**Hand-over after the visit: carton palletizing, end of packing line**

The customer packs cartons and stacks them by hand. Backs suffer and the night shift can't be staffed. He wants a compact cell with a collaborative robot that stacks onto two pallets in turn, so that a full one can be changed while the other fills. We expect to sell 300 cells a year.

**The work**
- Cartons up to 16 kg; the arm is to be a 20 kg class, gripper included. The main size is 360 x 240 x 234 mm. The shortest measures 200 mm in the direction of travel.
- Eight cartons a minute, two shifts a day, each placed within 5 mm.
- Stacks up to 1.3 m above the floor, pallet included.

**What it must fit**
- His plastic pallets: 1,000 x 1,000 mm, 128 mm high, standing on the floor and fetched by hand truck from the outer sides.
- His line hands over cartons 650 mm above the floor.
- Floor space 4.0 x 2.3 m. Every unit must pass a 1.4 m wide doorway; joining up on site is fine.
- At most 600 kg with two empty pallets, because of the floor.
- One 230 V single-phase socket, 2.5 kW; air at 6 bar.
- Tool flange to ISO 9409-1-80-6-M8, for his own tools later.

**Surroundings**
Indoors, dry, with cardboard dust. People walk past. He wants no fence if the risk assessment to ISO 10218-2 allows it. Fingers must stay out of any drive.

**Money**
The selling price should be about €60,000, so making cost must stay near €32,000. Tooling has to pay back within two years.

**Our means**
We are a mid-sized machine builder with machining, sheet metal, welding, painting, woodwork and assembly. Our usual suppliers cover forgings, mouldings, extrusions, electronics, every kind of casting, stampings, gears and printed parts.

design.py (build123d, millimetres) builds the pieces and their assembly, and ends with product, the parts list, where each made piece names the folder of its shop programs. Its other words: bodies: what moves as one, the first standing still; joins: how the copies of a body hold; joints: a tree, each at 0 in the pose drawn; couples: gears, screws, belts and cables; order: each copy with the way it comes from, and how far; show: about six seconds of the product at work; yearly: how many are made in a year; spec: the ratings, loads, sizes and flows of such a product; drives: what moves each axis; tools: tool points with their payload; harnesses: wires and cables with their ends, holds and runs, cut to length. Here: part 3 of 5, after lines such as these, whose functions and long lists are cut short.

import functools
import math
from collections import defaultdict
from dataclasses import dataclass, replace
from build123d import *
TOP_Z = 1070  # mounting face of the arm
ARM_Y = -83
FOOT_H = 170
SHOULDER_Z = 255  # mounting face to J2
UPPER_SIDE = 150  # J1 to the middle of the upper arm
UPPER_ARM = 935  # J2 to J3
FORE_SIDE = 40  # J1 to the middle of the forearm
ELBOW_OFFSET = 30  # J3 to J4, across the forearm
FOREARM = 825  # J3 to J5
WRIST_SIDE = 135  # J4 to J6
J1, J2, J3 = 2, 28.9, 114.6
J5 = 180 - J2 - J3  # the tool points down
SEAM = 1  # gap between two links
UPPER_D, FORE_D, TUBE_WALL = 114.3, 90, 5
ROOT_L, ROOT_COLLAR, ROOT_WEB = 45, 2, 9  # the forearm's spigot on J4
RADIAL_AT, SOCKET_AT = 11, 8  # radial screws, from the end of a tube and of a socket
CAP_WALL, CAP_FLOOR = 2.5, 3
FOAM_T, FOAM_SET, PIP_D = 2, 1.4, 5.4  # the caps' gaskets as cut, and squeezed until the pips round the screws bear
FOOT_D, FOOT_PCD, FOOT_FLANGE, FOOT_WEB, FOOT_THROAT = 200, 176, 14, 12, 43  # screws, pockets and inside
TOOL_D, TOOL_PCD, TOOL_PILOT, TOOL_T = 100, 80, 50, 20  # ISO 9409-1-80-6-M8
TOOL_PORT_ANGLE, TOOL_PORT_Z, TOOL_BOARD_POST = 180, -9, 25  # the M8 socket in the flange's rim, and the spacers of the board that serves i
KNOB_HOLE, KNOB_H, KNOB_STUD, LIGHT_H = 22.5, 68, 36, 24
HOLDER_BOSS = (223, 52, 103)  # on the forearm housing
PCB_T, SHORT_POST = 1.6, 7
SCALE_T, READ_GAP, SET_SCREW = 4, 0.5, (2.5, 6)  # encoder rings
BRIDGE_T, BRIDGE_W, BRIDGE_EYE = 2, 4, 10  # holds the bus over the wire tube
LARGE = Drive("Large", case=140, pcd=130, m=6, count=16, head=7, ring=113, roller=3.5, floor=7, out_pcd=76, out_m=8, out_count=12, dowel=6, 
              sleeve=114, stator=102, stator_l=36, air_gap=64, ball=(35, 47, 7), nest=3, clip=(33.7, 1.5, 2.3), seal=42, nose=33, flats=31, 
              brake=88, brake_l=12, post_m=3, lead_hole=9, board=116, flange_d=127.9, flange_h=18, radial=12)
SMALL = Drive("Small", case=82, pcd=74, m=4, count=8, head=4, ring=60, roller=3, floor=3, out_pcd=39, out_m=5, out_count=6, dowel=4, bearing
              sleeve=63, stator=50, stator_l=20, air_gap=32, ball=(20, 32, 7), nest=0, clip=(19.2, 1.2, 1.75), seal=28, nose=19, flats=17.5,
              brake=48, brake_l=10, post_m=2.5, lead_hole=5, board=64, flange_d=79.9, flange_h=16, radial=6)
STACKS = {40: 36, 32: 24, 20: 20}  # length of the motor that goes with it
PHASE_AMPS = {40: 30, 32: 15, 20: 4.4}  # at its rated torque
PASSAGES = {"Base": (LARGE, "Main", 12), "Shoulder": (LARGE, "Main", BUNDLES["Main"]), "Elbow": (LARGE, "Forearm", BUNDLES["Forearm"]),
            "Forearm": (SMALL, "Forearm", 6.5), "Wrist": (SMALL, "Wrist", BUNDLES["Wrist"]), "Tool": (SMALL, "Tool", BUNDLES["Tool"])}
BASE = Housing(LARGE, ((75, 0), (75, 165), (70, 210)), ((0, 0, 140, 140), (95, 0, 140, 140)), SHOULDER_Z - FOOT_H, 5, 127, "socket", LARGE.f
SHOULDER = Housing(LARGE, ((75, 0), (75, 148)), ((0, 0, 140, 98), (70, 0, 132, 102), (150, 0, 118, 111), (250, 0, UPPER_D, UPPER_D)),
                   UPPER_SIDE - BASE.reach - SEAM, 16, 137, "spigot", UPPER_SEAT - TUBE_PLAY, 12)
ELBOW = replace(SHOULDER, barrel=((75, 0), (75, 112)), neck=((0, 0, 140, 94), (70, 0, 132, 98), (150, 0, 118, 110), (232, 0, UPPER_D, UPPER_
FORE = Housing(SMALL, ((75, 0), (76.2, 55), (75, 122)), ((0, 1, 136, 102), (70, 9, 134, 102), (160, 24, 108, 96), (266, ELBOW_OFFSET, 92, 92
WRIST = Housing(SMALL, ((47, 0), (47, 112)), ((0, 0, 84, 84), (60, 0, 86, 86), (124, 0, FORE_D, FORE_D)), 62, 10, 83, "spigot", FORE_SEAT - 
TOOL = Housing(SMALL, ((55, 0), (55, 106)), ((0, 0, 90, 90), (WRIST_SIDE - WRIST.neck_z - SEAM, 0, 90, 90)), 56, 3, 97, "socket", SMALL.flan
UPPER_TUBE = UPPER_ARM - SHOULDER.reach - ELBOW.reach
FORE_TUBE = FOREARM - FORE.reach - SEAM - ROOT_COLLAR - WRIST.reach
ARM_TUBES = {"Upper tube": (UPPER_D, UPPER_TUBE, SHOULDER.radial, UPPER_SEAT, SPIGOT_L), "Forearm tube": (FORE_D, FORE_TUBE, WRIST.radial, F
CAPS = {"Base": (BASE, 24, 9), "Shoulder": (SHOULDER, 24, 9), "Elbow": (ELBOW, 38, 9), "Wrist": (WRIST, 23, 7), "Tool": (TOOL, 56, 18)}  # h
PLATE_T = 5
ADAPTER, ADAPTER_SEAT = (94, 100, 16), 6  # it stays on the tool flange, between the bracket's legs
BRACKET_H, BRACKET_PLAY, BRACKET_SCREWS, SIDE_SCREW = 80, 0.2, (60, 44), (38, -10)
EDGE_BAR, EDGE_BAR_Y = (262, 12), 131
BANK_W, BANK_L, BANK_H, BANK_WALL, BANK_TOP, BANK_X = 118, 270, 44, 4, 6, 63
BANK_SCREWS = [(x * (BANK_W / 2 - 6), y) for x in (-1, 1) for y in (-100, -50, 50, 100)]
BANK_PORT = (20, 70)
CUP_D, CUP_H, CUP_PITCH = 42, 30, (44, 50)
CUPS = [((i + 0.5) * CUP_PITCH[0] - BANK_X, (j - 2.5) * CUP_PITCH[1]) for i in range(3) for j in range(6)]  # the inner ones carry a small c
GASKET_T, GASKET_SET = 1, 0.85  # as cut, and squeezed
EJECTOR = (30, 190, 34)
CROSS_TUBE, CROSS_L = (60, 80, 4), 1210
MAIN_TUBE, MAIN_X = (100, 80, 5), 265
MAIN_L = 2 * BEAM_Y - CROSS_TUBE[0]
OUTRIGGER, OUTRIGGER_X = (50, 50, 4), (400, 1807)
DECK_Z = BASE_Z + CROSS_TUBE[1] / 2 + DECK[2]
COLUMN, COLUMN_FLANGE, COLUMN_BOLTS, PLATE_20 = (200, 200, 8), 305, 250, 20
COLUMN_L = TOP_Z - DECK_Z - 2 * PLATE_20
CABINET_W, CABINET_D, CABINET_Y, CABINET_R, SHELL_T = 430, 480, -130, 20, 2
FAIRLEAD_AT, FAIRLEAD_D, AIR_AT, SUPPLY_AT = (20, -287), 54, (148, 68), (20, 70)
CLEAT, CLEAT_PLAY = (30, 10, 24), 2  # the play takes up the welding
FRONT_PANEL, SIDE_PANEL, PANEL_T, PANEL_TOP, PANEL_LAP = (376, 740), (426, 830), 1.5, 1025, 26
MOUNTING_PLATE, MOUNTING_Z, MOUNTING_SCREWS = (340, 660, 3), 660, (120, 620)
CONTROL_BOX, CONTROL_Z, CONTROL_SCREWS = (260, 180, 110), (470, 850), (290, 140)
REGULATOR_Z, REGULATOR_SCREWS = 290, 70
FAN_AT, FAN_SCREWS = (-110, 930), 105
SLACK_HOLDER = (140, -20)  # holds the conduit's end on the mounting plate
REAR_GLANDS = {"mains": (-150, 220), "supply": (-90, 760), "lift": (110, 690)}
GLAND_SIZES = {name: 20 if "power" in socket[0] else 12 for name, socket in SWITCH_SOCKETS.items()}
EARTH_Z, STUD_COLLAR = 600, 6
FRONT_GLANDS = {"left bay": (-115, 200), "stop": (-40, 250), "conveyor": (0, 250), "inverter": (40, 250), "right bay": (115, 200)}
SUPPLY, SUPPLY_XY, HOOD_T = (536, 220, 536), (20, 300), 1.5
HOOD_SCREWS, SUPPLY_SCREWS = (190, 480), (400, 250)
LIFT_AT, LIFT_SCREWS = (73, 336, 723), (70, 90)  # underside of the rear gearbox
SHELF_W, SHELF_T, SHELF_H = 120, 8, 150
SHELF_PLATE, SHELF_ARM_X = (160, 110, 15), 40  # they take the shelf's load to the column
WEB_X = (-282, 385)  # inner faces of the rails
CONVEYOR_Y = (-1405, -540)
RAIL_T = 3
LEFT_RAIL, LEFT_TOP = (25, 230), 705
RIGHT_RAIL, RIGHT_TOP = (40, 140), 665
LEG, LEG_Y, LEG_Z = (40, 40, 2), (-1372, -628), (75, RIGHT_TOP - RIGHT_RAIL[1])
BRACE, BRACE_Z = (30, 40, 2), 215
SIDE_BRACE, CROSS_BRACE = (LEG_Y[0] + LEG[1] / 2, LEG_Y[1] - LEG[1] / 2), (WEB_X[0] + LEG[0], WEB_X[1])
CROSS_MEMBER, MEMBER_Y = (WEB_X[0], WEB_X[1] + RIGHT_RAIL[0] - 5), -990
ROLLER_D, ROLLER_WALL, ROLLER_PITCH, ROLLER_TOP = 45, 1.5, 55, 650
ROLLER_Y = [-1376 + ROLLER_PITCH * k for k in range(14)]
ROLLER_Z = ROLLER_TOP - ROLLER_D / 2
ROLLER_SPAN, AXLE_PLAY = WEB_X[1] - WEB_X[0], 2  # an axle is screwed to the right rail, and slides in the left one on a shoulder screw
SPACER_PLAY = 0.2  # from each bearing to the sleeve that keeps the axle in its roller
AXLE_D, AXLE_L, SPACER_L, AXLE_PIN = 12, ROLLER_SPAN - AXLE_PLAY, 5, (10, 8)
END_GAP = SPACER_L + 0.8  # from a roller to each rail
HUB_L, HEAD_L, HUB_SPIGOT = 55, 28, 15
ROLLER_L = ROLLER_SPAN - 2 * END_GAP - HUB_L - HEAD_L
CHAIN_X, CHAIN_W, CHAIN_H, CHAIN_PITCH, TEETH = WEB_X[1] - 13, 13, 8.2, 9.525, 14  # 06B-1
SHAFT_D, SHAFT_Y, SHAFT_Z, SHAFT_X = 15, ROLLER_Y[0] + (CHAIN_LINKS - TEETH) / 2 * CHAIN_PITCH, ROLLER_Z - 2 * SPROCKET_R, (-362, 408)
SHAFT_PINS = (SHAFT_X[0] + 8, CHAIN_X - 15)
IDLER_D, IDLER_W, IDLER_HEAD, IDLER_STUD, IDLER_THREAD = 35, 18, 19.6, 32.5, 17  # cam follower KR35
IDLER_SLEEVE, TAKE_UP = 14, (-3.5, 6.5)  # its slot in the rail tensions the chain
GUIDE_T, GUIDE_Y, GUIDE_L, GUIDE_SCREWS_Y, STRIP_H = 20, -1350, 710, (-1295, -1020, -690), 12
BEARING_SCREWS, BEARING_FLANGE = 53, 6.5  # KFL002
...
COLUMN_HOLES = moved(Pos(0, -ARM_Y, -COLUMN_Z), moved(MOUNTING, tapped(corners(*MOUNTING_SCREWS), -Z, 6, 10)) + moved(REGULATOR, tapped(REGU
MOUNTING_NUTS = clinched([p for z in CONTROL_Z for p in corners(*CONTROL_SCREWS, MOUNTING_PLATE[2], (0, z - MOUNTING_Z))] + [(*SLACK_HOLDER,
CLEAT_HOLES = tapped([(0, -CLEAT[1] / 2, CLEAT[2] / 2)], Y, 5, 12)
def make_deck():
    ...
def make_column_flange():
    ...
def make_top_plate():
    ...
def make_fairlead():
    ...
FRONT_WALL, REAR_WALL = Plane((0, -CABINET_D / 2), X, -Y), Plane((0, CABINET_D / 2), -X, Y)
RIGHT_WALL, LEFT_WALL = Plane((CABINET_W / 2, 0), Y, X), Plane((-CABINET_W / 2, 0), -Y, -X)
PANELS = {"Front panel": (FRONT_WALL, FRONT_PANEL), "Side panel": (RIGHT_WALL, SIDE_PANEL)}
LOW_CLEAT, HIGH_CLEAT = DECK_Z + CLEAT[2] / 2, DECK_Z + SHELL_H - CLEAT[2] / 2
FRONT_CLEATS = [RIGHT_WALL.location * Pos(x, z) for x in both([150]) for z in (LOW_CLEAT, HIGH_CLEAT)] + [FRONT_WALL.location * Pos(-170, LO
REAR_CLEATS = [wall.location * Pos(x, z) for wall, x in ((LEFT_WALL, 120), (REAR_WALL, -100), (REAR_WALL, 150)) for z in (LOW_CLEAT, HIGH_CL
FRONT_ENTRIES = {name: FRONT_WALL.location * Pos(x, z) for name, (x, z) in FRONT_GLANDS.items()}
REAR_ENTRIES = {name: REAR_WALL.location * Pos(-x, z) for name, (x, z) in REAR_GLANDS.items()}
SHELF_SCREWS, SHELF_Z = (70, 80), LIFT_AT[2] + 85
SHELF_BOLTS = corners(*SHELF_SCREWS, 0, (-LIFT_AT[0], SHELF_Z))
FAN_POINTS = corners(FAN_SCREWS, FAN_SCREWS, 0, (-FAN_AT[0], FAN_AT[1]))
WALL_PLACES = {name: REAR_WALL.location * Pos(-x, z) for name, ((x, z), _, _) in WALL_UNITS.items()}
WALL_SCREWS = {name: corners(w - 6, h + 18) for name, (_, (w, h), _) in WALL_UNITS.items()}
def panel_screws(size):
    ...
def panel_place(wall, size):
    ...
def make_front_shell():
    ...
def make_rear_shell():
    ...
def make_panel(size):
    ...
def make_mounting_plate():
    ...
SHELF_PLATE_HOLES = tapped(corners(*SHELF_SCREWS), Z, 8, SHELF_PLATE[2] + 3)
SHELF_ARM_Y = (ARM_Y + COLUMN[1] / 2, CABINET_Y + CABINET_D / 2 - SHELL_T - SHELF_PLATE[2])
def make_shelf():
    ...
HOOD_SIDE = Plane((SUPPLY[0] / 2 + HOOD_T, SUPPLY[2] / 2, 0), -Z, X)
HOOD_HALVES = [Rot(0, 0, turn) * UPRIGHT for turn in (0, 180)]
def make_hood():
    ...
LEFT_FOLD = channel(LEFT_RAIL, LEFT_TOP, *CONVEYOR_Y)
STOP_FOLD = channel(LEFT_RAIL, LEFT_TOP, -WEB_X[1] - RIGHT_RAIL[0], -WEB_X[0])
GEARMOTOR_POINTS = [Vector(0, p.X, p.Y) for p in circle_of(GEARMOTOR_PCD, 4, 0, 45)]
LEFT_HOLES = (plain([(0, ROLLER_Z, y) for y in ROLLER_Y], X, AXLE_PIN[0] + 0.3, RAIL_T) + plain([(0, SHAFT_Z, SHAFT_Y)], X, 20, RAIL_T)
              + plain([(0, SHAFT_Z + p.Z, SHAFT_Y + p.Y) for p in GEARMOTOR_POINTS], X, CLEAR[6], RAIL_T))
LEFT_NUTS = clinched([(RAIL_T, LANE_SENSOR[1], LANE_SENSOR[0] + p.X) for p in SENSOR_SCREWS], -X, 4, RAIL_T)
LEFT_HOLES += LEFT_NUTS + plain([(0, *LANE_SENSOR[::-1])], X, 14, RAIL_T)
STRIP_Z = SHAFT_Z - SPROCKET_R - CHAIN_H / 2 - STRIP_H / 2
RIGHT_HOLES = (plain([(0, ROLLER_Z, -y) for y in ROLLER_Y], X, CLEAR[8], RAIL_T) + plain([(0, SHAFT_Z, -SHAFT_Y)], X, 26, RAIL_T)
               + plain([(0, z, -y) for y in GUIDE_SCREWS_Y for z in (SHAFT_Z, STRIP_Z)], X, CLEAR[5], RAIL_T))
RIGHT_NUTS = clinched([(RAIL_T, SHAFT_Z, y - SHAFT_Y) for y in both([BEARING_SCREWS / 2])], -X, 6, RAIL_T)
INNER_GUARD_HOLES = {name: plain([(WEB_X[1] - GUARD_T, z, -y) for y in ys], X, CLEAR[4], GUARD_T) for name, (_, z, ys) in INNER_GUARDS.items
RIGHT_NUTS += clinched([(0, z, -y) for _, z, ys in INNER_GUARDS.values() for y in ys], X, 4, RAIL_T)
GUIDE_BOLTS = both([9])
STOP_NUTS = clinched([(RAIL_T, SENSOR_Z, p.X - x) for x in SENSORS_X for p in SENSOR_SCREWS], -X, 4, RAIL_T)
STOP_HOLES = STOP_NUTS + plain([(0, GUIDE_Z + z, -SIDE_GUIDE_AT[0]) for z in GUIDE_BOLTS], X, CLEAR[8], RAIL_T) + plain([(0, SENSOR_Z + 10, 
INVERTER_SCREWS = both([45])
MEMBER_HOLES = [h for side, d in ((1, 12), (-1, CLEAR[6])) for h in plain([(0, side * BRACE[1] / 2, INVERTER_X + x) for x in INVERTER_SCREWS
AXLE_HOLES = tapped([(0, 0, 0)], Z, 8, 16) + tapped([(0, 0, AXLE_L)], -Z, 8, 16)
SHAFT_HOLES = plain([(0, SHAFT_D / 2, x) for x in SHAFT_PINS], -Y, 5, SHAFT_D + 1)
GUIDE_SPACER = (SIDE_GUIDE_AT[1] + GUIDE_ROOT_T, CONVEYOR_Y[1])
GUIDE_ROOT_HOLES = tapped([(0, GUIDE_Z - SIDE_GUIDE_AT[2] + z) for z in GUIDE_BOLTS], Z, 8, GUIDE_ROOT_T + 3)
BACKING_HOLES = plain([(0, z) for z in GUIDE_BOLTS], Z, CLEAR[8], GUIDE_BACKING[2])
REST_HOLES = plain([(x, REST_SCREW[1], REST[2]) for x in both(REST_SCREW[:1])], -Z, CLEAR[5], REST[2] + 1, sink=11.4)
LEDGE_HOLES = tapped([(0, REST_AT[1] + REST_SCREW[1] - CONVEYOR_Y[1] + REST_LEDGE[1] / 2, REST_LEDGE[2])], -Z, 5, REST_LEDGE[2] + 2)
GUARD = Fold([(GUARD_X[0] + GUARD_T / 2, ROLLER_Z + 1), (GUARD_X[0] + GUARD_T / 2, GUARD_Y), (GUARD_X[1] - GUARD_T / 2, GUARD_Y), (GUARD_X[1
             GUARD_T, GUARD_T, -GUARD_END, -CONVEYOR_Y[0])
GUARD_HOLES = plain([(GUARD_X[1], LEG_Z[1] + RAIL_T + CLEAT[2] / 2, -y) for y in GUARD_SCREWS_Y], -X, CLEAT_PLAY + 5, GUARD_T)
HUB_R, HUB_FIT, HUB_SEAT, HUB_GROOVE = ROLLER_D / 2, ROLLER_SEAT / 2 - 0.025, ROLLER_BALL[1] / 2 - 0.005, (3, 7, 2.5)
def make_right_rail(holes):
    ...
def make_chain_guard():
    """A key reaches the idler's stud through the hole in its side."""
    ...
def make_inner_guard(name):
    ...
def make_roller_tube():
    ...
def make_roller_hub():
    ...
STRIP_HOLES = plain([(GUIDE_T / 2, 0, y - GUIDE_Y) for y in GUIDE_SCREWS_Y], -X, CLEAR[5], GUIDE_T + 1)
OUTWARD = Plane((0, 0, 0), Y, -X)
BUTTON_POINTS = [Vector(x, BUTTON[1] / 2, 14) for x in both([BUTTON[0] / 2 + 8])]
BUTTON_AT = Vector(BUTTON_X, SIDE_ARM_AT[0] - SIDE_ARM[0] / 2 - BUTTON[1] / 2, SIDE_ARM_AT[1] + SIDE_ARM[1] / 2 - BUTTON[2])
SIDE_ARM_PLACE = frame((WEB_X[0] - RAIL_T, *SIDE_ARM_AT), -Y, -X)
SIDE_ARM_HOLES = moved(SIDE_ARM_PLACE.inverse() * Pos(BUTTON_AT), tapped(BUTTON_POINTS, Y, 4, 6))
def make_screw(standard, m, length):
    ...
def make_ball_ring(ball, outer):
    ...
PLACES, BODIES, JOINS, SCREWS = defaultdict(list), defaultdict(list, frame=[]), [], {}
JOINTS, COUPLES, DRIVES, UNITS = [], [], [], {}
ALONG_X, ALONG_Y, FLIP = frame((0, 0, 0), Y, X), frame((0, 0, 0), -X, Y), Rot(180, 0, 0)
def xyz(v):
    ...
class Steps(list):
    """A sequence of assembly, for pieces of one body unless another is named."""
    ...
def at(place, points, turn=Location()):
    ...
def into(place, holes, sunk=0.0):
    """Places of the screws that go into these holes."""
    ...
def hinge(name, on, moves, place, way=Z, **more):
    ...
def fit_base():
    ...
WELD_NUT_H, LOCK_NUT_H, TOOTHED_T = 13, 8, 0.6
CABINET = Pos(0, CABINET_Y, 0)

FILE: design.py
CLEATS = [CABINET * p * Pos(0, -CLEAT[2] / 2, -SHELL_T - CLEAT[1] / 2) * Rot(-90, 0, 0) for p in FRONT_CLEATS + REAR_CLEATS]
GLANDS = {name: CABINET * place for name, place in (REAR_ENTRIES | FRONT_ENTRIES).items()}
EARTH_STUDS = {"Column": REGULATOR * Pos(-45, EARTH_Z - REGULATOR_Z), "Rear": CABINET * REAR_WALL.location * Pos(-80, EARTH_Z, -SHELL_T) * FLIP,
               "Front": CABINET * RIGHT_WALL.location * Pos(204, EARTH_Z, -SHELL_T) * FLIP}
CONTROLS = [MOUNTING * Pos(0, z - MOUNTING_Z, MOUNTING_PLATE[2]) for z in CONTROL_Z]
FAN = CABINET * REAR_WALL.location * Pos(-FAN_AT[0], FAN_AT[1], -SHELL_T) * FLIP
FAIRLEAD_PLACE = Pos(*FAIRLEAD_AT, TOP_Z) * Rot(0, 0, 42)
GLAND_COPIES, HOLDERS = {}, []


def fit_foot(steps, piece, under):
    """A foot under a nut, with its lock nut."""
    foot = Steps()
    name = foot.put(piece, Pos(under.X, under.Y, 0))
    foot.put("Lock nut", Pos(under - Z * LOCK_NUT_H), Z, 80)
    steps.group(name.lower(), foot, -Z, 70)

def fit_cabinet(order):
    steps = Steps()
    flange = steps.put("Column flange", Pos(0, ARM_Y, DECK_Z))
    column = steps.put("Column", Pos(0, ARM_Y, COLUMN_Z), weld=flange)
    top = steps.put("Top plate", Pos(0, 0, TOP_Z - PLATE_20), weld=column)
    steps.put_all("Cleat", [p for p in CLEATS if p.position.Z > LOW_CLEAT], -Z, weld=top)
    steps.put("Earth stud", EARTH_STUDS["Column"], Z, 20, weld=column)
    arm = steps.put("Shelf arm", Pos(SHELF_ARM_X, 0, SHELF_Z) * ALONG_Y, weld=column)
    steps.put("Shelf plate", Pos(LIFT_AT[0], SHELF_ARM_Y[1], SHELF_Z) * ALONG_Y, weld=arm)
    order.group("column", steps, Z, 60)
    order.screws("ISO4762", 12, 35, at(Pos(0, ARM_Y, COLUMN_Z), corners(COLUMN_BOLTS, COLUMN_BOLTS)))
    order.put_sheet("Mounting plate", MOUNTING, MOUNTING_NUTS, Z, 250)
    order.screws("ISO4762", 6, 12, at(MOUNTING, corners(*MOUNTING_SCREWS, MOUNTING_PLATE[2])))
    for piece, place in zip(("Switch box", "Controller"), CONTROLS):
        order.put(piece, place, Z, 250)
        order.screws("ISO7380", 5, 8, at(place, corners(*CONTROL_SCREWS, 2)))
    holder = MOUNTING * Pos(*SLACK_HOLDER, MOUNTING_PLATE[2])
    HOLDERS.append((order.put("Conduit holder", holder), holder))
    order.screws("ISO4762", 5, 12, [holder * Pos(0, 0, 4)])
    order.put("Air regulator", REGULATOR, Z, 150)
    order.screws("ISO7380", 5, 8, at(REGULATOR * Pos(0, 0, 2), REGULATOR_POINTS))
    order.put("Air inlet", Pos(*AIR_AT, TOP_Z))
    order.put("Conduit gland", Pos(*SUPPLY_AT, TOP_Z))
    order.put("Fairlead", FAIRLEAD_PLACE, press=top)
    wall = CABINET * REAR_WALL.location
    for half, way, glands in (("Rear", 1, REAR_GLANDS), ("Front", -1, FRONT_GLANDS)):
        steps = Steps()
        shell = steps.put(half + " shell", CABINET)
        steps.put("Earth stud", EARTH_STUDS[half], Z, 20, weld=shell)
        if half == "Front":
            steps.put_all("Clinch nut M5", [p for panel in PANELS.values() for p in at(CABINET * panel_place(*panel) * Pos(0, 0, -SHELL_T), panel_screws(panel[1]), FLIP)], Z, 10, press=shell)
        else:
            steps.put("Fan", FAN)
            steps.screws("ISO7380", 4, 10, at(wall, FAN_POINTS))
            for name, place in WALL_PLACES.items():
                steps.put_all("Clinch nut M4", at(CABINET * place * Pos(0, 0, -SHELL_T), WALL_SCREWS[name], FLIP), Z, 10, press=shell)
                steps.put(name, CABINET * place)
                steps.screws("ISO7380", 4, 10, at(CABINET * place * Pos(0, 0, 3), WALL_SCREWS[name]))
        for name in glands:
            piece = "Cable gland" if GLAND_SIZES[name] == 20 else "Sensor gland"
            GLAND_COPIES[name] = steps.put(piece, GLANDS[name])
            steps.put(piece + " nut", GLANDS[name] * Pos(0, 0, -SHELL_T) * FLIP, Z, 15)
        order.group(half.lower() + " half", steps, Y * way, 54, X * -600 * way)
    order.screws("ISO7380", 5, 8, [CABINET * p for p in FRONT_CLEATS + REAR_CLEATS])
    order.put("Gearmotor shelf", Pos(LIFT_AT[0], wall.position.Y, LIFT_AT[2]) * ALONG_X, X)
    order.screws("ISO4762", 8, 25, at(wall * Pos(0, 0, SHELF_T), SHELF_BOLTS))
    # It is wired, but nothing is coupled to its output: the column is of the fixed kind
    order.put("Rear gearmotor", Pos(LIFT_AT), Y, 200)
    order.screws("ISO7380", 8, 20, at(Pos(LIFT_AT), corners(*LIFT_SCREWS, -SHELF_T), FLIP))
    supply = Pos(*SUPPLY_XY, DECK_Z)
    order.put("Power supply", supply, Y, 400)
    order.screws("ISO7380", 8, 16, at(supply, corners(*SUPPLY_SCREWS, 4)))
    for half in HOOD_HALVES:
        order.put("Vented hood", supply * half, X, 300)
        fit_earthing_screws(order, at(supply * half * HOOD_SIDE.location, corners(*HOOD_SCREWS)))
    for bay in BAYS:
        fit_sensor(order, bay)


def fit_earthing_screws(steps, places):
    steps.put_all("Toothed washer", places, Z, 10)
    steps.screws("ISO7380", 5, 8, [place * Pos(0, 0, TOOTHED_T) for place in places])


def fit_sensor(steps, place, piece="Photo sensor"):
    steps.put(piece, place, Z, 30)
    steps.screws("ISO4762", 4, 20, at(place * Pos(0, 0, SENSOR_T), SENSOR_SCREWS))


# The links' frames: z along the link, y along the axis that swings it.
FOOT = Pos(0, ARM_Y, TOP_Z)
LINK_1 = FOOT * Rot(0, 0, J1)
LINK_2 = LINK_1 * Pos(0, 0, SHOULDER_Z) * Rot(0, J2, 0)
LINK_3 = LINK_2 * Pos(0, 0, UPPER_ARM) * Rot(0, J3, 0)
LINK_4 = LINK_3 * Pos(ELBOW_OFFSET, -FORE_SIDE, 0)
LINK_5 = LINK_4 * Pos(0, 0, FOREARM) * Rot(0, J5, 0)
AT = {
    BASE: LINK_1 * frame((0, 0, FOOT_H), -Y, Z),
    SHOULDER: LINK_2 * frame((0, SHOULDER.neck_z - UPPER_SIDE, 0), Z, -Y),
    ELBOW: LINK_2 * frame((0, ELBOW.neck_z - UPPER_SIDE, UPPER_ARM), -Z, -Y),
    FORE: LINK_3 * frame((0, -FORE_SIDE - FORE.neck_z, 0), Z, Y),
    WRIST: LINK_4 * frame((0, -WRIST.neck_z, FOREARM), -Z, Y),
    TOOL: LINK_5 * frame((0, -WRIST_SIDE, TOOL.neck_z), Y, -Z),
}
CARTRIDGES = {h: place * drive_plane(h).location for h, place in AT.items()}
UPPER_TUBE_AT = LINK_2 * frame((0, -UPPER_SIDE, SHOULDER.reach), X, Z)
FORE_TUBE_AT = LINK_4 * Pos(0, 0, FORE.reach + SEAM + ROOT_COLLAR) * Rot(0, 0, 30)
TOOL_OUTPUT = Pos(AT[TOOL].position)
GRIPPER = TOOL_OUTPUT * Pos(0, 0, TOOL_FACE)
EJECTOR_AT = GRIPPER * Pos(0, 0, PLATE_T - BRACKET_H)
FRAME_Z = -BRACKET_H - 2 * PLATE_T
CUP_PLATE_Z = FRAME_Z - BANK_H - GASKET_SET - PLATE_T
TOOL_POINT = point(GRIPPER, 0, 0, CUP_PLATE_Z - CUP_H)


def fit_cartridge(order, joint, h, size, output, driven):
    """Builds a joint's cartridge aside and screws it into its housing. output: the frame of its output side, which belongs to the body `driven`."""
    d, place, steps, spun, rotor = h.drive, CARTRIDGES[h], Steps(order.body), Steps(joint + " rotor"), joint + " rotor"
    kind, passage = lambda piece: f"{d.size} {piece}", joint.split()[0].capitalize()
    set_screw = lambda z, seat, body: steps.put("Set screw", place * Pos(seat + SET_SCREW[1], 0, z) * ALONG_X, Z, 10, body)
    housing = steps.put(kind("motor housing"), place)
    stator = steps.put(f"Stator {size}", place, glue=housing)
    steps.put(kind("shaft seal"), place, -Z, press=housing)
    shaft = spun.put(kind("rotor shaft"), place)
    magnets = spun.put(f"Rotor {size}", place, Z, 70, glue=shaft)
    races = []
    for z, way in ((d.front_ball, -Z), (d.rear_ball, Z)):
        inner, outer = spun.copy(kind("ball inner"), place * Pos(0, 0, z)), steps.copy(kind("ball outer"), place * Pos(0, 0, z))
        spun.step([inner, outer], heading(place, way), 40)
        JOINS.append([inner, shaft, "press"])
        races.append(outer)
    spun.put(kind("snap ring"), place, -Z, 25, snap=shaft)
    steps.group(rotor, spun, heading(place, Z), 90)
    JOINS.append([races[0], housing, "glue"])
    steps.put(kind("preload spring"), place)
    steps.put(kind("rear flange"), place)
    steps.put_all(kind("long spacer"), at(place, post_points(d, d.brake_z)))
    brake_kind = "Elbow brake" if h is ELBOW else kind("brake")
    brake = steps.copy(brake_kind, place)
    steps.step([brake, spun.copy(brake_kind + " disc", place)], heading(place, Z), 40)
    steps.screws("ISO4762", d.post_m, d.brake_l + 2, at(place, brake_points(d, d.brake_end - 4)))
    gear = Steps(order.body)
    wave, cup, ring_out = steps.put(f"Wave generator {size}", place, -Z, 20, rotor, glue=shaft), gear.copy(f"Flexspline {size}", output, driven), gear.copy(f"Output ring {size}", output, driven)
    gear.step([gear.copy(f"Bearing ring {size}", place), gear.copy(f"Circular spline {size}", place), ring_out, cup], Z, 10)
    gear.put(kind("gear seal"), place * Pos(0, 0, d.gear_end - 0.6))
    tube = gear.put(kind("wire tube"), output, -Z, d.board_z + 10, driven, glue=ring_out)
    steps.group(joint + " gear", gear, heading(place, -Z), d.board_z)
    tail = place * Pos(0, 0, d.tail_z)
    steps.step([steps.copy(kind("tail inner"), tail, driven), spun.copy(kind("tail outer"), tail)], heading(place, Z), 30)
    steps.put(kind("motor encoder ring"), place, body=rotor)
    set_screw(*motor_scale_screw(d), rotor)
    head = steps.put(kind("read head"), place)
    steps.put_all(kind("short spacer"), at(place, post_points(d, d.head_z + PCB_T)))
    steps.put(kind("output encoder ring"), place, body=driven)
    set_screw(*output_scale_screw(d), driven)
    board = steps.put(kind("drive board"), place * Pos(0, 0, d.board_z))
    steps.put_all(kind("short spacer"), at(place, post_points(d, d.board_z + PCB_T)))
    bridge = steps.put(kind("wire bridge"), place * Pos(0, 0, d.bridge_z))
    UNITS[h] = {"stator": stator, "winding": d.stator_z + STACKS[size], "amps": PHASE_AMPS[size], "brake": brake, "read head": head, "board": board,
                "eye": steps.put(PASSAGES[passage][1] + " bridge grommet", place * Pos(0, 0, d.bridge_z), Z, 10, press=bridge),
                "mouth": steps.put(passage + " tube grommet", output, -Z, 15, driven, press=tube)}
    top = d.bridge_z + BRIDGE_T
    if h is TOOL:
        steps.put_all("Tool board spacer", at(place, post_points(d, top)))
        steps.put("Tool board", place * Pos(0, 0, top + TOOL_BOARD_POST))
        top += TOOL_BOARD_POST + PCB_T
    steps.screws("ISO4762", d.post_m, 6, at(place, post_points(d, top)))
    order.group(joint + " cartridge", steps, heading(place, -Z), top + 20)
    order.screws("ISO4762", d.m, 70 if d is LARGE else 45, at(place, case_points(d, d.head), FLIP))
    if h.end == "spigot":
        UNITS[h]["post"] = order.put("Tie post", AT[h] * h.mouth.location * Pos(tie_point(h)) * FLIP, Z, 10)
    ratio, rated, peak, speed = RATINGS[joint]
    hinge(rotor, order.body, rotor, place)
    COUPLES.append({"follows": rotor, "drive": joint, "ratio": ratio, "between": [wave, cup], "unit": True})
    DRIVES.append({"joint": joint, "by": [stator, magnets], "rated": rated, "peak": peak, "speed": speed, "brake": True})


# Ratio; rated torque in N m, at most 80% of motor times ratio; the gear's repeated peak; degrees a second.
# With 20 kg held level the shoulder takes about 625 N m, and over a cycle's mean less than the 580 that a size 40 gear allows.
RATINGS = {"base": (160, 640, 840, 120), "shoulder": (-160, 640, 840, 120), "elbow": (120, 280, 450, 120), "forearm roll": (120, 60, 113, 180), "wrist pitch": (-120, 60, 113, 180), "tool roll": (-120, 60, 113, 180)}


def fit_output_flange(steps, d, output, body, piece=None):
    steps.put(piece or d.size + " output flange", output, -Z, body=body)
    fit_output_screws(steps, d, output, body)


def fit_output_screws(steps, d, output, body):
    steps.screws("ISO4762", d.out_m, 16 if d is LARGE else 12, at(output, output_points(d, HEAD_SEAT), FLIP), body)


def fit_radial_screws(steps, place, d, count, z, body, skip=None):
    holes = [h for k, h in enumerate(radial_holes(d, count, z)) if k * 360 // count != skip]
    steps.screws("ISO10642", 5, 12, into(place, holes, 0.4), body)


def fit_cap(order, name, h, body):
    place = AT[h] * Pos(0, 0, h.length)
    order.put({150: "Large", 140: "Base", 110: "Tool", 94: "Wrist"}[2 * h.barrel[-1][0]] + " gasket", place * Pos(0, 0, (FOAM_SET - FOAM_T) / 2), body=body)
    place *= Pos(0, 0, FOAM_SET)
    if name == "Tool":
        steps, top = Steps(body), place * Pos(0, 0, CAPS[name][1])
        steps.put("Tool cap", place)
        steps.put("Light ring", top)
        steps.put("Guiding knob", top * Pos(0, 0, LIGHT_H))
        steps.put("Knob nut", top * Pos(0, 0, -CAP_WALL) * FLIP)
        order.group("tool cap", steps, heading(place, Z), 60)
    else:
        order.put(name + " cap", place, body=body)
    order.screws("ISO4762", 3, 10, at(place, cap_points(h, CAP_FLOOR)), body)


def fit_trim(steps, piece, tube, d, count, angle, holder, body, skew=0):
    """The screws at a tube's end, and the slit trim ring that is sprung over them; the last screw holds the ring, and a conduit holder."""
    place = tube * Rot(0, 0, angle)
    fit_radial_screws(steps, place, d, count, RADIAL_AT, body, 0)
    steps.append({"put": [steps.copy(piece, place, body)], "in_place": "opened"})
    top = place * frame(trim_hole(d)[0].at, Z, X) * Rot(0, 0, skew)
    if holder:
        HOLDERS.append((steps.put("Conduit holder", top, body=body), top))
    steps.screws("ISO4762" if holder else "ISO7380", 5, 16 if holder else 12, [top * Pos(0, 0, 4 * holder)], body)


def fit_arm(order):
    """All screws of the arm and the gripper, but those of the plastic caps, are set with threadlocker."""
    output = {BASE: FOOT * Pos(0, 0, FOOT_H), SHOULDER: AT[BASE] * BASE.mouth.location * FLIP * Pos(0, 0, SEAM), ELBOW: AT[FORE] * ELBOW_OUTPUT,
              FORE: FORE_TUBE_AT * FLIP * Pos(0, 0, SEAM + ROOT_COLLAR), WRIST: AT[TOOL] * TOOL.mouth.location * FLIP * Pos(0, 0, SEAM)}

    steps = Steps("turret")
    steps.put("Base housing", AT[BASE])
    fit_cartridge(steps, "base", BASE, 40, output[BASE], "frame")
    steps.put("Arm foot", FOOT, -Z, body="frame")
    fit_output_screws(steps, LARGE, output[BASE], "frame")
    steps.put("Base connector", FOOT * SOCKET.location, body="frame")
    steps.screws("ISO4762", 3, 10, at(FOOT * SOCKET.location * Pos(0, 0, 3), SOCKET_SCREWS), "frame")
    order.put_all("Dowel 8x20", at(FOOT * Pos(0, 0, -10), FOOT_DOWELS), press="Top plate-1")
    order.group("base joint", steps, Z, 100)
    for place in at(FOOT * Pos(0, 0, FOOT_FLANGE), FOOT_SCREWS):
        order.screws("ISO4762", 10, 30, [place], travel=100)

    steps = Steps("upper arm")
    steps.put("Shoulder housing", AT[SHOULDER])
    fit_cartridge(steps, "shoulder", SHOULDER, 40, output[SHOULDER], "turret")
    fit_output_flange(steps, LARGE, output[SHOULDER], "turret")
    order.group("shoulder joint", steps, heading(AT[SHOULDER], Z), 60)
    fit_radial_screws(order, AT[BASE] * BASE.mouth.location, BASE.neck[-1][2], BASE.radial, SOCKET_AT, "turret")
    order.append({"put": [order.copy("Shoulder band", AT[BASE] * BASE.mouth.location, "turret")], "in_place": "opened"})
    order.put("Upper tube", UPPER_TUBE_AT, body="upper arm", glue=["Shoulder housing-1", "Elbow housing-1"])
    fit_trim(order, "Upper trim ring", UPPER_TUBE_AT, UPPER_D, SHOULDER.radial, 90, False, "upper arm")

    steps = Steps("upper arm")
    steps.put("Elbow housing", AT[ELBOW])
    fit_cartridge(steps, "elbow", ELBOW, 32, output[ELBOW], "elbow link")
    order.group("elbow joint", steps, heading(UPPER_TUBE_AT, Z), 60)
    fit_trim(order, "Upper trim ring", UPPER_TUBE_AT * Pos(0, 0, UPPER_TUBE) * FLIP, UPPER_D, ELBOW.radial, 210, True, "upper arm", skew=35)

    order.put("Forearm housing", AT[FORE], body="elbow link")
    fit_output_screws(order, LARGE, output[ELBOW], "elbow link")
    boss = AT[FORE] * Pos(HOLDER_BOSS)
    HOLDERS.append((order.put("Conduit holder", boss, body="elbow link"), boss))
    order.screws("ISO4762", 5, 12, [boss * Pos(0, 0, 4)], "elbow link")
    steps = Steps("elbow link")
    fit_cartridge(steps, "forearm roll", FORE, 20, output[FORE], "forearm")
    fit_output_flange(steps, SMALL, output[FORE], "forearm", "Forearm flange")
    order += steps
    # The wrist is only screwed into the tube: with it off, a long key reaches the screws of the forearm's flange, and that joint's cartridge comes out.
    order.put("Forearm tube", FORE_TUBE_AT, body="forearm", glue="Forearm flange-1")
    fit_trim(order, "Forearm trim ring", FORE_TUBE_AT, FORE_D, SMALL.radial, 0, False, "forearm")

    steps = Steps("forearm")
    steps.put("Wrist housing", AT[WRIST])
    fit_cartridge(steps, "wrist pitch", WRIST, 20, output[WRIST], "wrist")
    fit_output_flange(steps, SMALL, output[WRIST], "wrist")
    order.group("wrist joint", steps, heading(FORE_TUBE_AT, Z), 60)
    fit_trim(order, "Forearm trim ring", FORE_TUBE_AT * Pos(0, 0, FORE_TUBE) * FLIP, FORE_D, WRIST.radial, 0, True, "forearm")

    steps = Steps("wrist")
    steps.put("Tool housing", AT[TOOL])
    fit_cartridge(steps, "tool roll", TOOL, 20, TOOL_OUTPUT, "gripper")
    fit_output_flange(steps, SMALL, TOOL_OUTPUT, "gripper", "Tool flange")
    steps.put("Dowel 8x16", TOOL_OUTPUT * Pos(TOOL_DOWEL - Z * 6), -Z, body="gripper", press="Tool flange-1")
    steps.put("Tool socket", TOOL_OUTPUT * TOOL_PORT.location, Z, 15, "gripper")
    order.group("tool joint", steps, heading(AT[TOOL], -X), 60)
    fit_radial_screws(order, AT[TOOL] * TOOL.mouth.location, TOOL.neck[-1][2], TOOL.radial, SOCKET_AT, "wrist")
    order.append({"put": [order.copy("Wrist band", AT[TOOL] * TOOL.mouth.location, "wrist")], "in_place": "opened"})
    # The bands are closed rings that are stretched on and hold by their own tension
    JOINS.extend([["Shoulder band-1", "Base housing-1", "press"], ["Wrist band-1", "Tool housing-1", "press"]])


def fit_covers(order):
    """They go on when all is wired."""
    for piece, (wall, size) in PANELS.items():
        place = CABINET * panel_place(wall, size)
        order.put(piece, place, Z, 30)
        fit_earthing_screws(order, at(place * Pos(0, 0, PANEL_T), panel_screws(size)))
    for name, h, body in (("Base", BASE, "turret"), ("Shoulder", SHOULDER, "upper arm"), ("Elbow", ELBOW, "upper arm"), ("Shoulder", FORE, "elbow link"), ("Wrist", WRIST, "forearm"), ("Tool", TOOL, "wrist")):
        fit_cap(order, name, h, body)
    hatch = AT[FORE] * HATCH.location
    order.put("Cover gasket", hatch * Pos(0, 0, (FOAM_SET - FOAM_T) / 2), body="elbow link")
    order.put("Elbow cover", hatch * Pos(0, 0, FOAM_SET), body="elbow link")
    order.screws("ISO4762", 3, 10, at(hatch * Pos(0, 0, FOAM_SET + CAP_FLOOR), HATCH_SCREWS), "elbow link")


def fit_gripper(order):
    """The gripper is built and leak tested on the bench; four screws at its sides, a plug and the air hose join it to the arm."""
    order.put("Centring ring", GRIPPER, -Z, body="gripper", press="Tool flange-1")
    order.put("Gripper adapter", GRIPPER, -Z, body="gripper")
    order.screws("ISO4762", 8, 16, at(GRIPPER * Pos(0, 0, ADAPTER[2] - ADAPTER_SEAT), ADAPTER_BOLTS, FLIP), "gripper")
    steps, plate = Steps("gripper"), GRIPPER * Pos(0, 0, FRAME_Z)
    steps.put("Gripper frame", plate)
    steps.put_all("Edge bar", at(plate, [(0, y, PLATE_T) for y in both([EDGE_BAR_Y])]))
    steps.screws("ISO7380", 4, 10, at(plate * Pos(0, 0, 2 * PLATE_T), EDGE_SCREWS))
    steps.put("Cross bar", plate * Pos(0, 0, PLATE_T))
    steps.put("Gripper bracket", GRIPPER * UPRIGHT, Y)
    steps.screws("ISO10642", 5, 25, at(plate * Pos(0, 0, 0.1), FRAME_SCREWS, FLIP))
    steps.put_all("Locking nut M5", at(EJECTOR_AT, FRAME_SCREWS), Z, 15)
    steps.put("Ejector", EJECTOR_AT, Z, 100)
    steps.screws("ISO4762", 4, 40, at(EJECTOR_AT * Pos(0, 0, EJECTOR[2]), EJECTOR_POINTS))
    for k, side in enumerate(BANKS):
        bank, place = Steps("gripper"), GRIPPER * side * Pos(0, 0, CUP_PLATE_Z)
        bank.put("Cup plate", place)
        bank.put_all("Suction cup", at(place, CUPS), -Z)
        bank.put("Bank gasket", place * Pos(0, 0, PLATE_T + (GASKET_SET - GASKET_T) / 2))
        bank.put("Cup bank", place * Pos(0, 0, PLATE_T + GASKET_SET))
        bank.put("Vacuum fitting", plate * side * Pos(BANK_PORT))
        steps.group(f"cup bank {k + 1}", bank, -Z, 40)
        steps.screws("ISO4762", 4, 55, at(place, BANK_SCREWS, FLIP))
    order.group("gripper", steps, -Z, 60)
    order.screws("ISO7380", 6, 16, into(GRIPPER, SIDE_HOLES), "gripper")


STOP_AT = frame((0, CONVEYOR_Y[1] + RAIL_T, 0), -Y, -X)
GEARMOTOR_AT = Pos(WEB_X[0] - RAIL_T, SHAFT_Y, SHAFT_Z)
MEMBER_Z = LEG_Z[1] - BRACE[1] / 2
INVERTER_AT = Pos(INVERTER_X, MEMBER_Y, LEG_Z[1] - BRACE[1])
FRAME_EARTH = Pos(INVERTER_X - 140, MEMBER_Y + BRACE[0] / 2, MEMBER_Z) * ALONG_Y
LANE_SENSOR_AT = Pos(WEB_X[0] - RAIL_T - SENSOR_T, *LANE_SENSOR) * ALONG_X
LEG_X = (WEB_X[0] + LEG[0] / 2, WEB_X[1] + LEG[0] / 2)


def fit_inner_guard(steps, piece):
    steps.put(piece, UPRIGHT, -X, 50)
    steps.screws("ISO7380", 4, 8, into(UPRIGHT, INNER_GUARD_HOLES[piece]))

def fit_conveyor(order):
    """The screws of the axles, the gearmotor and the bearing, and the idler's nut, are set with threadlocker."""
    steps, right_at = Steps(), Pos(WEB_X[1], 0, 0) * UPRIGHT
    left = steps.put_sheet("Left rail", Pos(WEB_X[0], 0, 0) * ALONG_Y, LEFT_NUTS)
    stop = steps.put_sheet("End stop", STOP_AT, STOP_NUTS, -Z, weld=left)
    right = steps.put_sheet("Right rail", right_at, RIGHT_NUTS, weld=stop)
    steps.put_all("Cleat", [Pos(GUARD_X[1] - GUARD_T - CLEAT[1] / 2, y, LEG_Z[1] + RAIL_T) * Rot(0, 0, 90) for y in GUARD_SCREWS_Y], -Y, weld=right)
    backing = Pos(SIDE_GUIDE_AT[0], CONVEYOR_Y[1] + RAIL_T, GUIDE_Z) * ALONG_Y
    steps.put("Guide backing", backing, weld=stop)
    ledge = Pos(REST_AT[0], CONVEYOR_Y[1] - REST_LEDGE[1] / 2, REST_AT[2] - REST_LEDGE[2])
    steps.put_all("Rest ledge", at(ledge, [(x, 0, 0) for x in both(REST_SCREW[:1])]), -Y, weld=stop)
    middle = Pos(LEFT_RAIL[0] / 2, LEFT_TOP - LEFT_RAIL[1] / 2, 0)
    steps.put_all("End plate", [PLACES["Left rail"][0] * middle * p for p in (Pos(0, 0, CONVEYOR_Y[0]) * FLIP, Pos(0, 0, CONVEYOR_Y[1]))], weld=left)
    steps.put("End plate", STOP_AT * middle * Pos(0, 0, STOP_FOLD.z0) * FLIP, weld=stop)
    legs = [steps.put_all("Leg", [Pos(x, y, 0) for y in LEG_Y], -Z, weld=rail) for x, rail in zip(LEG_X, (left, right))]
    for k in (0, 1):
        steps.put("Side brace", Pos(LEG_X[k], 0, BRACE_Z) * ALONG_Y, X, weld=legs[k])
    for k in (0, 1):
        steps.put("Cross brace", Pos(0, LEG_Y[k], BRACE_Z) * ALONG_X, X, weld=[pair[k] for pair in legs])
    member = steps.put("Cross member", Pos(0, MEMBER_Y, MEMBER_Z) * ALONG_X, -Y, weld=[left, right])
    steps.put("Earth stud", FRAME_EARTH, Z, 20, weld=member)
    arm = steps.put("Side arm", SIDE_ARM_PLACE, weld=left)
    steps.put("Side arm plug", SIDE_ARM_PLACE * Pos(0, 0, SIDE_ARM_L), press=arm)
    for x, pair in zip(LEG_X, legs):
        for y, leg in zip(LEG_Y, pair):
            steps.put("Leg insert", Pos(x, y, LEG_Z[0]) * FLIP, Z, 30, press=leg)
            fit_foot(steps, "Levelling foot", Vector(x, y, LEG_Z[0] - 3))

    steps.put("Inverter", INVERTER_AT, -X, 200)
    steps.screws("ISO4762", 6, 12, at(INVERTER_AT, [(x, 0, BRACE[2]) for x in INVERTER_SCREWS]), travel=55)
    steps.step([steps.copy("Button box", Pos(BUTTON_AT)), steps.copy("Stop button", Pos(BUTTON_AT + Z * BUTTON[2]))], -Y, 60)
    steps.screws("ISO7380", 4, 10, into(Pos(BUTTON_AT), plain(BUTTON_POINTS, Y, 4, 4), -4))
    for x, piece in zip(SENSORS_X, ("Photo sensor", "Arrival sensor")):
        fit_sensor(steps, Pos(x, CONVEYOR_Y[1], SENSOR_Z) * UPRIGHT, piece)
    steps.put("Photo sensor", LANE_SENSOR_AT, -Z, 30)
    steps.screws("ISO4762", 4, 20, at(LANE_SENSOR_AT, SENSOR_SCREWS, FLIP))
    steps.put("Sensor grommet", Pos(SENSOR_HOLE_X, CONVEYOR_Y[1], SENSOR_Z + 10) * UPRIGHT, press=stop)

    shaft_at = Pos(0, SHAFT_Y, SHAFT_Z) * ALONG_X
    for piece, z in (("Chain guide", SHAFT_Z), ("Wear strip", STRIP_Z)):
        steps.put(piece, Pos(WEB_X[1] - GUIDE_T / 2, GUIDE_Y, z) * ALONG_Y, X)
        steps.screws("ISO4762", 5, 30, [Pos(WEB_X[1] - GUIDE_T, y, z) * OUTWARD.location for y in GUIDE_SCREWS_Y])
        steps.put_all("Locking nut M5", [Pos(WEB_X[1] + RAIL_T, y, z) * ALONG_X for y in GUIDE_SCREWS_Y], Z, 10)
    idler = Pos(WEB_X[1], ROLLER_Y[0], SHAFT_Z) * ALONG_X
    steps.step([steps.copy("Idler stud", idler), steps.copy("Idler roller", idler, "idler")], -X, 40)
    steps.put("Idler sleeve", idler * Pos(0, 0, RAIL_T), Z, 40)
    steps.put("Idler nut", idler * Pos(0, 0, RAIL_T + IDLER_SLEEVE), Z, 20)
    hinge("idler", "frame", "idler", idler)
    COUPLES.append({"follows": "idler", "drive": "conveyor", "between": ["Idler roller-1", "Drive sprocket-1"], "belt": "Chain-1"})
    fit_inner_guard(steps, "Inner guard")
    steps.step([steps.copy("Conveyor gearmotor", GEARMOTOR_AT), steps.copy("Gearmotor output", GEARMOTOR_AT, "cross shaft")], -X, 400)
    steps.screws("ISO4762", 6, 12, at(GEARMOTOR_AT * Pos(RAIL_T, 0, 0), GEARMOTOR_POINTS, ALONG_X))
    shaft = steps.put("Cross shaft", shaft_at, Z, 800, "cross shaft")
    steps.insert(-1, {"put": [steps.copy("Drive sprocket", shaft_at, "cross shaft")], "from": [0, 0, 1], "travel": 150})
    steps.put_all("Shaft pin", at(shaft_at, [(0, 12, x) for x in SHAFT_PINS], Rot(90, 0, 0)), -Z, 40, "cross shaft", press=shaft)
    bearing = shaft_at * Pos(0, 0, WEB_X[1] + RAIL_T)
    steps.step([steps.copy("Flange bearing", bearing), steps.copy("Flange bearing ring", bearing, "cross shaft")], X, 60)
    JOINS.append(["Flange bearing ring-1", shaft, "glue"])  # its two set screws hold it
    steps.screws("ISO4762", 6, 14, at(bearing, [(x, 0, BEARING_FLANGE) for x in both([BEARING_SCREWS / 2])]))
    steps.append({"put": [steps.copy("Chain", shaft_at * Pos(0, 0, CHAIN_X))], "in_place": "wound"})  # laid round and closed with its connecting link
    fit_inner_guard(steps, "Sprocket cover")
    hinge("conveyor", "frame", "cross shaft", shaft_at)
    DRIVES.append({"joint": "conveyor", "by": ["Conveyor gearmotor-1", "Gearmotor output-1"], "rated": 20, "peak": 35, "speed": 560, "brake": False})

    for k, y in enumerate(ROLLER_Y, 1):
        body, place = f"roller {k}", Pos(WEB_X[0], y, ROLLER_Z) * ALONG_X
        roller = Steps(body)
        tube = roller.put("Roller tube", place * Pos(0, 0, END_GAP + HUB_L))
        hub = roller.put("Roller hub", place * Pos(0, 0, END_GAP), -Z, glue=tube)
        head = roller.put("Sprocket head", place * Pos(0, 0, END_GAP + HUB_L + ROLLER_L), glue=tube)
        roller.put("Roller ring", place * Pos(0, 0, END_GAP + sum(HUB_GROOVE[:2]) / 2), -Z, 15, press=hub)  # stretched into its groove
        axle = roller.put("Roller axle", place * Pos(0, 0, AXLE_PLAY), Z, AXLE_L + 10, "frame")
        for seat, end in ((hub, place), (head, place * Pos(0, 0, ROLLER_SPAN) * FLIP)):
            outer, inner = (roller.copy("Roller bearing " + name, end * Pos(0, 0, END_GAP), on) for name, on in (("outer", body), ("inner", "frame")))
            roller.step([outer, inner], heading(end, -Z), 30)
            JOINS.append([outer, seat, "press"])
            roller.put("Axle spacer", end * Pos(0, 0, END_GAP - SPACER_L - SPACER_PLAY), -Z, 20, "frame", press=axle)
        steps.group(body, roller, Z, 120)
        hinge(body, "frame", body, place)
        # The chain isn't crossed: the roller's sprocket rides on the outside of its upper run, and so turns the other way
        COUPLES.append({"follows": body, "drive": "conveyor", "between": [head, "Drive sprocket-1"], "belt": "Chain-1", "crossed": True})
    steps.screws("ISO7380", 8, 16, [Pos(WEB_X[1] + RAIL_T, y, ROLLER_Z) * ALONG_X for y in ROLLER_Y])
    steps.put_all("Shoulder screw", [Pos(WEB_X[0] + AXLE_PLAY, y, ROLLER_Z) * OUTWARD.location for y in ROLLER_Y], Z, 22)
    steps.put("Carton rest", Pos(REST_AT))
    steps.screws("ISO10642", 5, 12, into(Pos(REST_AT), REST_HOLES, 0.1))

    guard = Steps()
    cover = guard.put("Chain guard", UPRIGHT)
    guard.put("Guard end", UPRIGHT * Pos(sum(GUARD_X) / 2, RIGHT_TOP + GUARD_T - GUARD_H / 2, GUARD.z1), weld=cover)
    guard.put("Guard flap", UPRIGHT * Pos(GUARD_X[0] + GUARD_FLAP[0] / 2, RIGHT_TOP + GUARD_T - GUARD_FLAP[1] / 2, GUARD.z0) * FLIP, weld=cover)
    steps.group("guard", guard, Z, 200)
    steps.screws("ISO7380", 5, 8, into(UPRIGHT, GUARD_HOLES))
    guide, place = Steps(), Pos(SIDE_GUIDE_AT) * UPRIGHT
    bar = guide.put("Side guide", place)
    guide.put("Guide end", place * Pos(0, 0, SIDE_GUIDE_L), weld=bar)
    guide.put("Guide root", Pos(SIDE_GUIDE_AT) * ALONG_Y, weld=bar)
    steps.put("Guide spacer", Pos(SIDE_GUIDE_AT[0], 0, GUIDE_Z) * ALONG_Y, -Z)
    steps.group("side guide", guide, -Y, 60)
    steps.screws("ISO4762", 8, 110, at(backing, [(0, z, GUIDE_BACKING[2]) for z in GUIDE_BOLTS]))
    order.group("conveyor", steps, -Y, 400)


def layer(corner, rows):
    """Cartons of one layer, each with its place and its extent. A row runs along y: its x and y from the corner, and each carton's kind and turn."""
    found = []
    for x, y, cartons in rows:
        x, y = corner[0] + x, corner[1] + y
        for piece, turn in cartons:
            w, d = STACKED[piece][:2][:: -1 if turn else 1]
            found.append((piece, Pos(x + w / 2, y + d / 2) * Rot(0, 0, turn), (x, x + w, y, y + d)))
            y += d + CARTON_GAP
    return found


def fit_load(order):
    across, along, short, slim, square = ("Carton", 0), ("Carton", 90), ("Short carton", 90), ("Slim carton", 0), ("Square carton", 0)
    long, wide, third = CARTON[0] + CARTON_GAP, CARTON[1] + CARTON_GAP, 2 * (SHORT_CARTON[0] + CARTON_GAP)
    left = [layer(LEFT_STACK, [(0, 0, [across] * 3), (long, 0, [along] * 2), (long + wide, 0, [along] * 2)]),
            layer(LEFT_STACK, [(0, 0, [along] * 2), (wide, 0, [along] * 2), (2 * wide, 0, [across] * 3)])]
    right = [layer(RIGHT_STACK, [(0, 0, [short, short, across]), (wide, 0, [short, short]), (2 * wide, 0, [across, slim]), (long + wide, wide, [short, short]), (long, third, [square])]),
             layer(RIGHT_STACK, [(0, 0, [across, short, short]), (long, 0, [short, short]), (long + wide, 0, [short, short]), (2 * wide, third, [across]), (wide, wide, [slim, square])])]
    for body, side, layers in (("left pallet", -1, [left[k % 2] for k in range(5)]), ("right pallet", 1, [right[1], right[0], right[0]])):
        # A pallet only stands in its bay, between the outriggers; a truck draws it out at the open side.
        middle = Vector(side * PALLET_X, PALLET_Y, 0)
        below = [(order.put("Pallet", Pos(middle), X * side, PALLET_RUN, body), (-math.inf, math.inf) * 2)]
        JOINTS.append({"name": body, "type": "slide", "on": "frame", "moves": body, "at": xyz(middle), "axis": xyz(X * side), "range": [0, PALLET_RUN], "loose": True})
        for k, cartons in enumerate(layers):
            laid = [(order.copy(piece, Pos(0, 0, PALLET_H + k * CARTON[2]) * place, body), box) for piece, place, box in cartons]
            order.step([name for name, _ in laid], Z, 15)
            JOINS.extend([name, other, "rests"] for name, a in laid for other, b in below if min(a[1] - b[0], b[1] - a[0], a[3] - b[2], b[3] - a[2]) > 30)
            below = laid
    order.put("Infeed carton", Pos(*INFEED_AT, ROLLER_TOP), Z, 100, "infeed carton")  # it has no guide: the rollers carry it by friction
    JOINTS.append({"name": "infeed", "type": "slide", "on": "frame", "moves": "infeed carton", "at": [*INFEED_AT, ROLLER_TOP], "axis": [0, 1, 0], "range": [0, INFEED_RUN], "loose": True})
    order.put("Held carton", Pos(TOOL_POINT - Z * HELD_CARTON[2]), -Z, 50, "gripper")  # it hangs on the cups by vacuum and is let go on the pallet


ORDER = fit_base()
# The ranges are the cell's software limits. The joints have no stops, and a bare arm turns twice round; the outside hose allows one turn in all.
hinge("base", "frame", "turret", LINK_1, range=[-270 - J1, 90 - J1])
hinge("shoulder", "turret", "upper arm", LINK_2, Y, range=[-100 - J2, 100 - J2])  # from 124 on the upper arm meets the cabinet or the rear gearmotor at some base angles
hinge("elbow", "upper arm", "elbow link", LINK_3, Y, range=[-160 - J3, 160 - J3])
hinge("forearm roll", "elbow link", "forearm", LINK_4 * Pos(0, 0, FORE.reach), range=[-180, 180])
hinge("wrist pitch", "forearm", "wrist", LINK_5, Y, range=[-180 - J5, 180 - J5])
hinge("tool roll", "wrist", "gripper", TOOL_OUTPUT, range=[-180, 180])
for fit in (fit_cabinet, fit_arm, fit_gripper, fit_conveyor, fit_covers, fit_load):
    fit(ORDER)


def copies(name, piece):
    return [place * piece for place in PLACES[name]]


def screws(name):
    return copies(name, make_screw(*SCREWS[name]))


if __name__ == "__main__":
    assembly = Compound(children=[
        *copies("Cross tube", make_box_tube(CROSS_TUBE, -CROSS_L / 2, CROSS_L / 2, CROSS_TUBE_HOLES)),  # Cross tube
        *copies("Main tube", make_box_tube(MAIN_TUBE, -MAIN_L / 2, MAIN_L / 2, MAIN_TUBE_HOLES)),  # Main tube
        *copies("Outrigger", make_box_tube(OUTRIGGER, *OUTRIGGER_X, OUTRIGGER_HOLES)),  # Outrigger
        *copies("Deck", make_deck()),  # Deck
        *copies("Cleat", make_plate(*CLEAT, 0, CLEAT_HOLES)),  # Cleat
        *copies("Column flange", make_column_flange()),  # Column flange
        *copies("Column", make_box_tube(COLUMN, 0, COLUMN_L, COLUMN_HOLES)),  # Column
        *copies("Top plate", make_top_plate()),  # Top plate
        *copies("Fairlead", make_fairlead()),  # Fairlead
        *copies("Mounting plate", make_mounting_plate()),  # Mounting plate
        *copies("Front shell", make_front_shell()),  # Front shell
        *copies("Rear shell", make_rear_shell()),  # Rear shell
        *copies("Front panel", make_panel(FRONT_PANEL)),  # Front panel
        *copies("Side panel", make_panel(SIDE_PANEL)),  # Side panel
        *copies("Gearmotor shelf", make_shelf()),  # Gearmotor shelf
        *copies("Shelf arm", make_box_tube(SIDE_ARM, *SHELF_ARM_Y)),  # Shelf arm
        *copies("Shelf plate", make_plate(*SHELF_PLATE, 8, SHELF_PLATE_HOLES)),  # Shelf plate
        *copies("Vented hood", make_hood()),  # Vented hood
        *copies("Arm foot", make_foot()),  # Arm foot
        *copies("Base housing", make_housing(BASE)),  # Base housing
        *copies("Shoulder housing", make_housing(SHOULDER)),  # Shoulder housing
        *copies("Elbow housing", make_housing(ELBOW)),  # Elbow housing
        *copies("Forearm housing", make_housing(FORE)),  # Forearm housing
        *copies("Wrist housing", make_housing(WRIST)),  # Wrist housing
        *copies("Tool housing", make_housing(TOOL)),  # Tool housing
        *copies("Upper tube", make_arm_tube(*ARM_TUBES["Upper tube"])),  # Upper tube
        *copies("Forearm tube", make_arm_tube(*ARM_TUBES["Forearm tube"])),  # Forearm tube
        *copies("Upper trim ring", make_trim_ring(UPPER_D)),  # Upper trim ring
        *copies("Forearm trim ring", make_trim_ring(FORE_D)),  # Forearm trim ring
        *copies("Shoulder band", make_turned(band_profile(BASE, 2 * SHOULDER.barrel[0][0]))),  # Shoulder band
        *copies("Wrist band", make_turned(band_profile(TOOL, 2 * WRIST.barrel[0][0]))),  # Wrist band
        *copies("Base cap", make_cap("Base")),  # Base cap
        *copies("Shoulder cap", make_cap("Shoulder")),  # Shoulder cap
        *copies("Elbow cap", make_cap("Elbow")),  # Elbow cap
        *copies("Wrist cap", make_cap("Wrist")),  # Wrist cap
        *copies("Tool cap", make_cap("Tool")),  # Tool cap
        *copies("Elbow cover", make_elbow_cover()),  # Elbow cover
        *copies("Base gasket", make_cap_gasket(BASE)),  # Base gasket
        *copies("Large gasket", make_cap_gasket(SHOULDER)),  # Large gasket
        *copies("Wrist gasket", make_cap_gasket(WRIST)),  # Wrist gasket
        *copies("Tool gasket", make_cap_gasket(TOOL)),  # Tool gasket
        *copies("Cover gasket", make_cover_gasket()),  # Cover gasket
        *copies("Large motor housing", make_turned(motor_housing_profile(LARGE), motor_housing_holes(LARGE))),  # Large motor housing
        *copies("Large rear flange", make_turned(rear_flange_profile(LARGE), rear_flange_holes(LARGE))),  # Large rear flange
        *copies("Large rotor shaft", make_rotor_shaft(LARGE)),  # Large rotor shaft
        *copies("Large wire tube", make_turned(wire_tube_profile(LARGE))),  # Large wire tube
        *copies("Large output flange", make_turned(flange_profile(LARGE, LARGE.flange_d, LARGE.flange_h), output_flange_holes(LARGE))),  # Large output flange
        *copies("Large drive board", make_board(LARGE)),  # Large drive board
        *copies("Small motor housing", make_turned(motor_housing_profile(SMALL), motor_housing_holes(SMALL))),  # Small motor housing
        *copies("Small rear flange", make_turned(rear_flange_profile(SMALL), rear_flange_holes(SMALL))),  # Small rear flange
        *copies("Small rotor shaft", make_rotor_shaft(SMALL)),  # Small rotor shaft
        *copies("Small wire tube", make_turned(wire_tube_profile(SMALL))),  # Small wire tube
        *copies("Small output flange", make_turned(flange_profile(SMALL, SMALL.flange_d, SMALL.flange_h), output_flange_holes(SMALL))),  # Small output flange
        *copies("Small drive board", make_board(SMALL)),  # Small drive board
        *copies("Large wire bridge", make_bridge(LARGE)),  # Large wire bridge
        *copies("Small wire bridge", make_bridge(SMALL)),  # Small wire bridge
        *copies("Forearm flange", make_turned(forearm_flange_profile(), FOREARM_FLANGE_HOLES)),  # Forearm flange
        *copies("Tool board", make_board(SMALL)),  # Tool board
        *copies("Tool flange", make_turned(flange_profile(SMALL, TOOL_D, TOOL_T, TOOL_PILOT), TOOL_FLANGE_HOLES)),  # Tool flange
        *copies("Centring ring", make_turned(CENTRING_RING)),  # Centring ring
        *copies("Gripper adapter", make_gripper_adapter()),  # Gripper adapter
        *copies("Gripper bracket", make_folded(BRACKET, BRACKET_HOLES + BRACKET_FLOOR_HOLES)),  # Gripper bracket
        *copies("Edge bar", make_edge_bar()),  # Edge bar
        *copies("Cross bar", make_cross_bar()),  # Cross bar
        *copies("Gripper frame", make_gripper_frame()),  # Gripper frame
        *copies("Cup bank", make_cup_bank()),  # Cup bank
        *copies("Cup plate", make_cup_plate()),  # Cup plate
        *copies("Bank gasket", make_bank_gasket()),  # Bank gasket
        *copies("Left rail", make_folded(LEFT_FOLD, LEFT_HOLES)),  # Left rail
        *copies("Right rail", make_right_rail(RIGHT_HOLES + RIGHT_NUTS)),  # Right rail
        *copies("End stop", make_folded(STOP_FOLD, STOP_HOLES)),  # End stop
        *copies("End plate", make_plate(*LEFT_RAIL, RAIL_T, 2)),  # End plate
        *copies("Leg", make_box_tube(LEG, *LEG_Z)),  # Leg
        *copies("Side brace", make_box_tube(BRACE, *SIDE_BRACE)),  # Side brace
        *copies("Cross brace", make_box_tube(BRACE, *CROSS_BRACE)),  # Cross brace
        *copies("Cross member", make_box_tube(BRACE, *CROSS_MEMBER, MEMBER_HOLES)),  # Cross member
        *copies("Side arm", make_box_tube(SIDE_ARM, 0, SIDE_ARM_L, SIDE_ARM_HOLES)),  # Side arm
        *copies("Chain guide", make_plate(GUIDE_T, IDLER_D, GUIDE_L, 0, STRIP_HOLES)),  # Chain guide
        *copies("Wear strip", make_plate(GUIDE_T, STRIP_H, GUIDE_L, 0, STRIP_HOLES)),  # Wear strip
        *copies("Cross shaft", make_ring(0, SHAFT_D, *SHAFT_X, SHAFT_HOLES)),  # Cross shaft
        *copies("Roller tube", make_roller_tube()),  # Roller tube
        *copies("Roller hub", make_roller_hub()),  # Roller hub
        *copies("Roller axle", make_ring(0, AXLE_D, 0, AXLE_L, AXLE_HOLES)),  # Roller axle
        *copies("Chain guard", make_chain_guard()),  # Chain guard
        *copies("Inner guard", make_inner_guard("Inner guard")),  # Inner guard
        *copies("Sprocket cover", make_inner_guard("Sprocket cover")),  # Sprocket cover
        *copies("Guard end", make_plate(GUARD_X[1] - GUARD_X[0], GUARD_H, GUARD_T, 3)),  # Guard end
        *copies("Guard flap", make_plate(*GUARD_FLAP, GUARD_T, 3)),  # Guard flap
        *copies("Side guide", make_box_tube(SIDE_GUIDE, 0, SIDE_GUIDE_L)),  # Side guide
        *copies("Guide end", make_plate(*SIDE_GUIDE[:2], GUIDE_END_T, 3)),  # Guide end
        *copies("Guide root", make_plate(*SIDE_GUIDE[:2], GUIDE_ROOT_T, 3, GUIDE_ROOT_HOLES)),  # Guide root
        *copies("Guide spacer", make_box_tube(BRACE, *GUIDE_SPACER)),  # Guide spacer
        *copies("Guide backing", make_plate(*GUIDE_BACKING, 4, BACKING_HOLES)),  # Guide backing
        *copies("Rest ledge", make_plate(*REST_LEDGE, 0, LEDGE_HOLES)),  # Rest ledge
        *copies("Carton rest", make_plate(*REST, 5, REST_HOLES)),  # Carton rest
        *copies("Large ball inner", make_ball_ring(LARGE.ball, False)),  # Large ball inner
        *copies("Large ball outer", make_ball_ring(LARGE.ball, True)),  # Large ball outer
        *copies("Large shaft seal", make_ring(LARGE.ball[0], LARGE.seal, LARGE.front_ball - 6, LARGE.front_ball - 2)),  # Large shaft seal
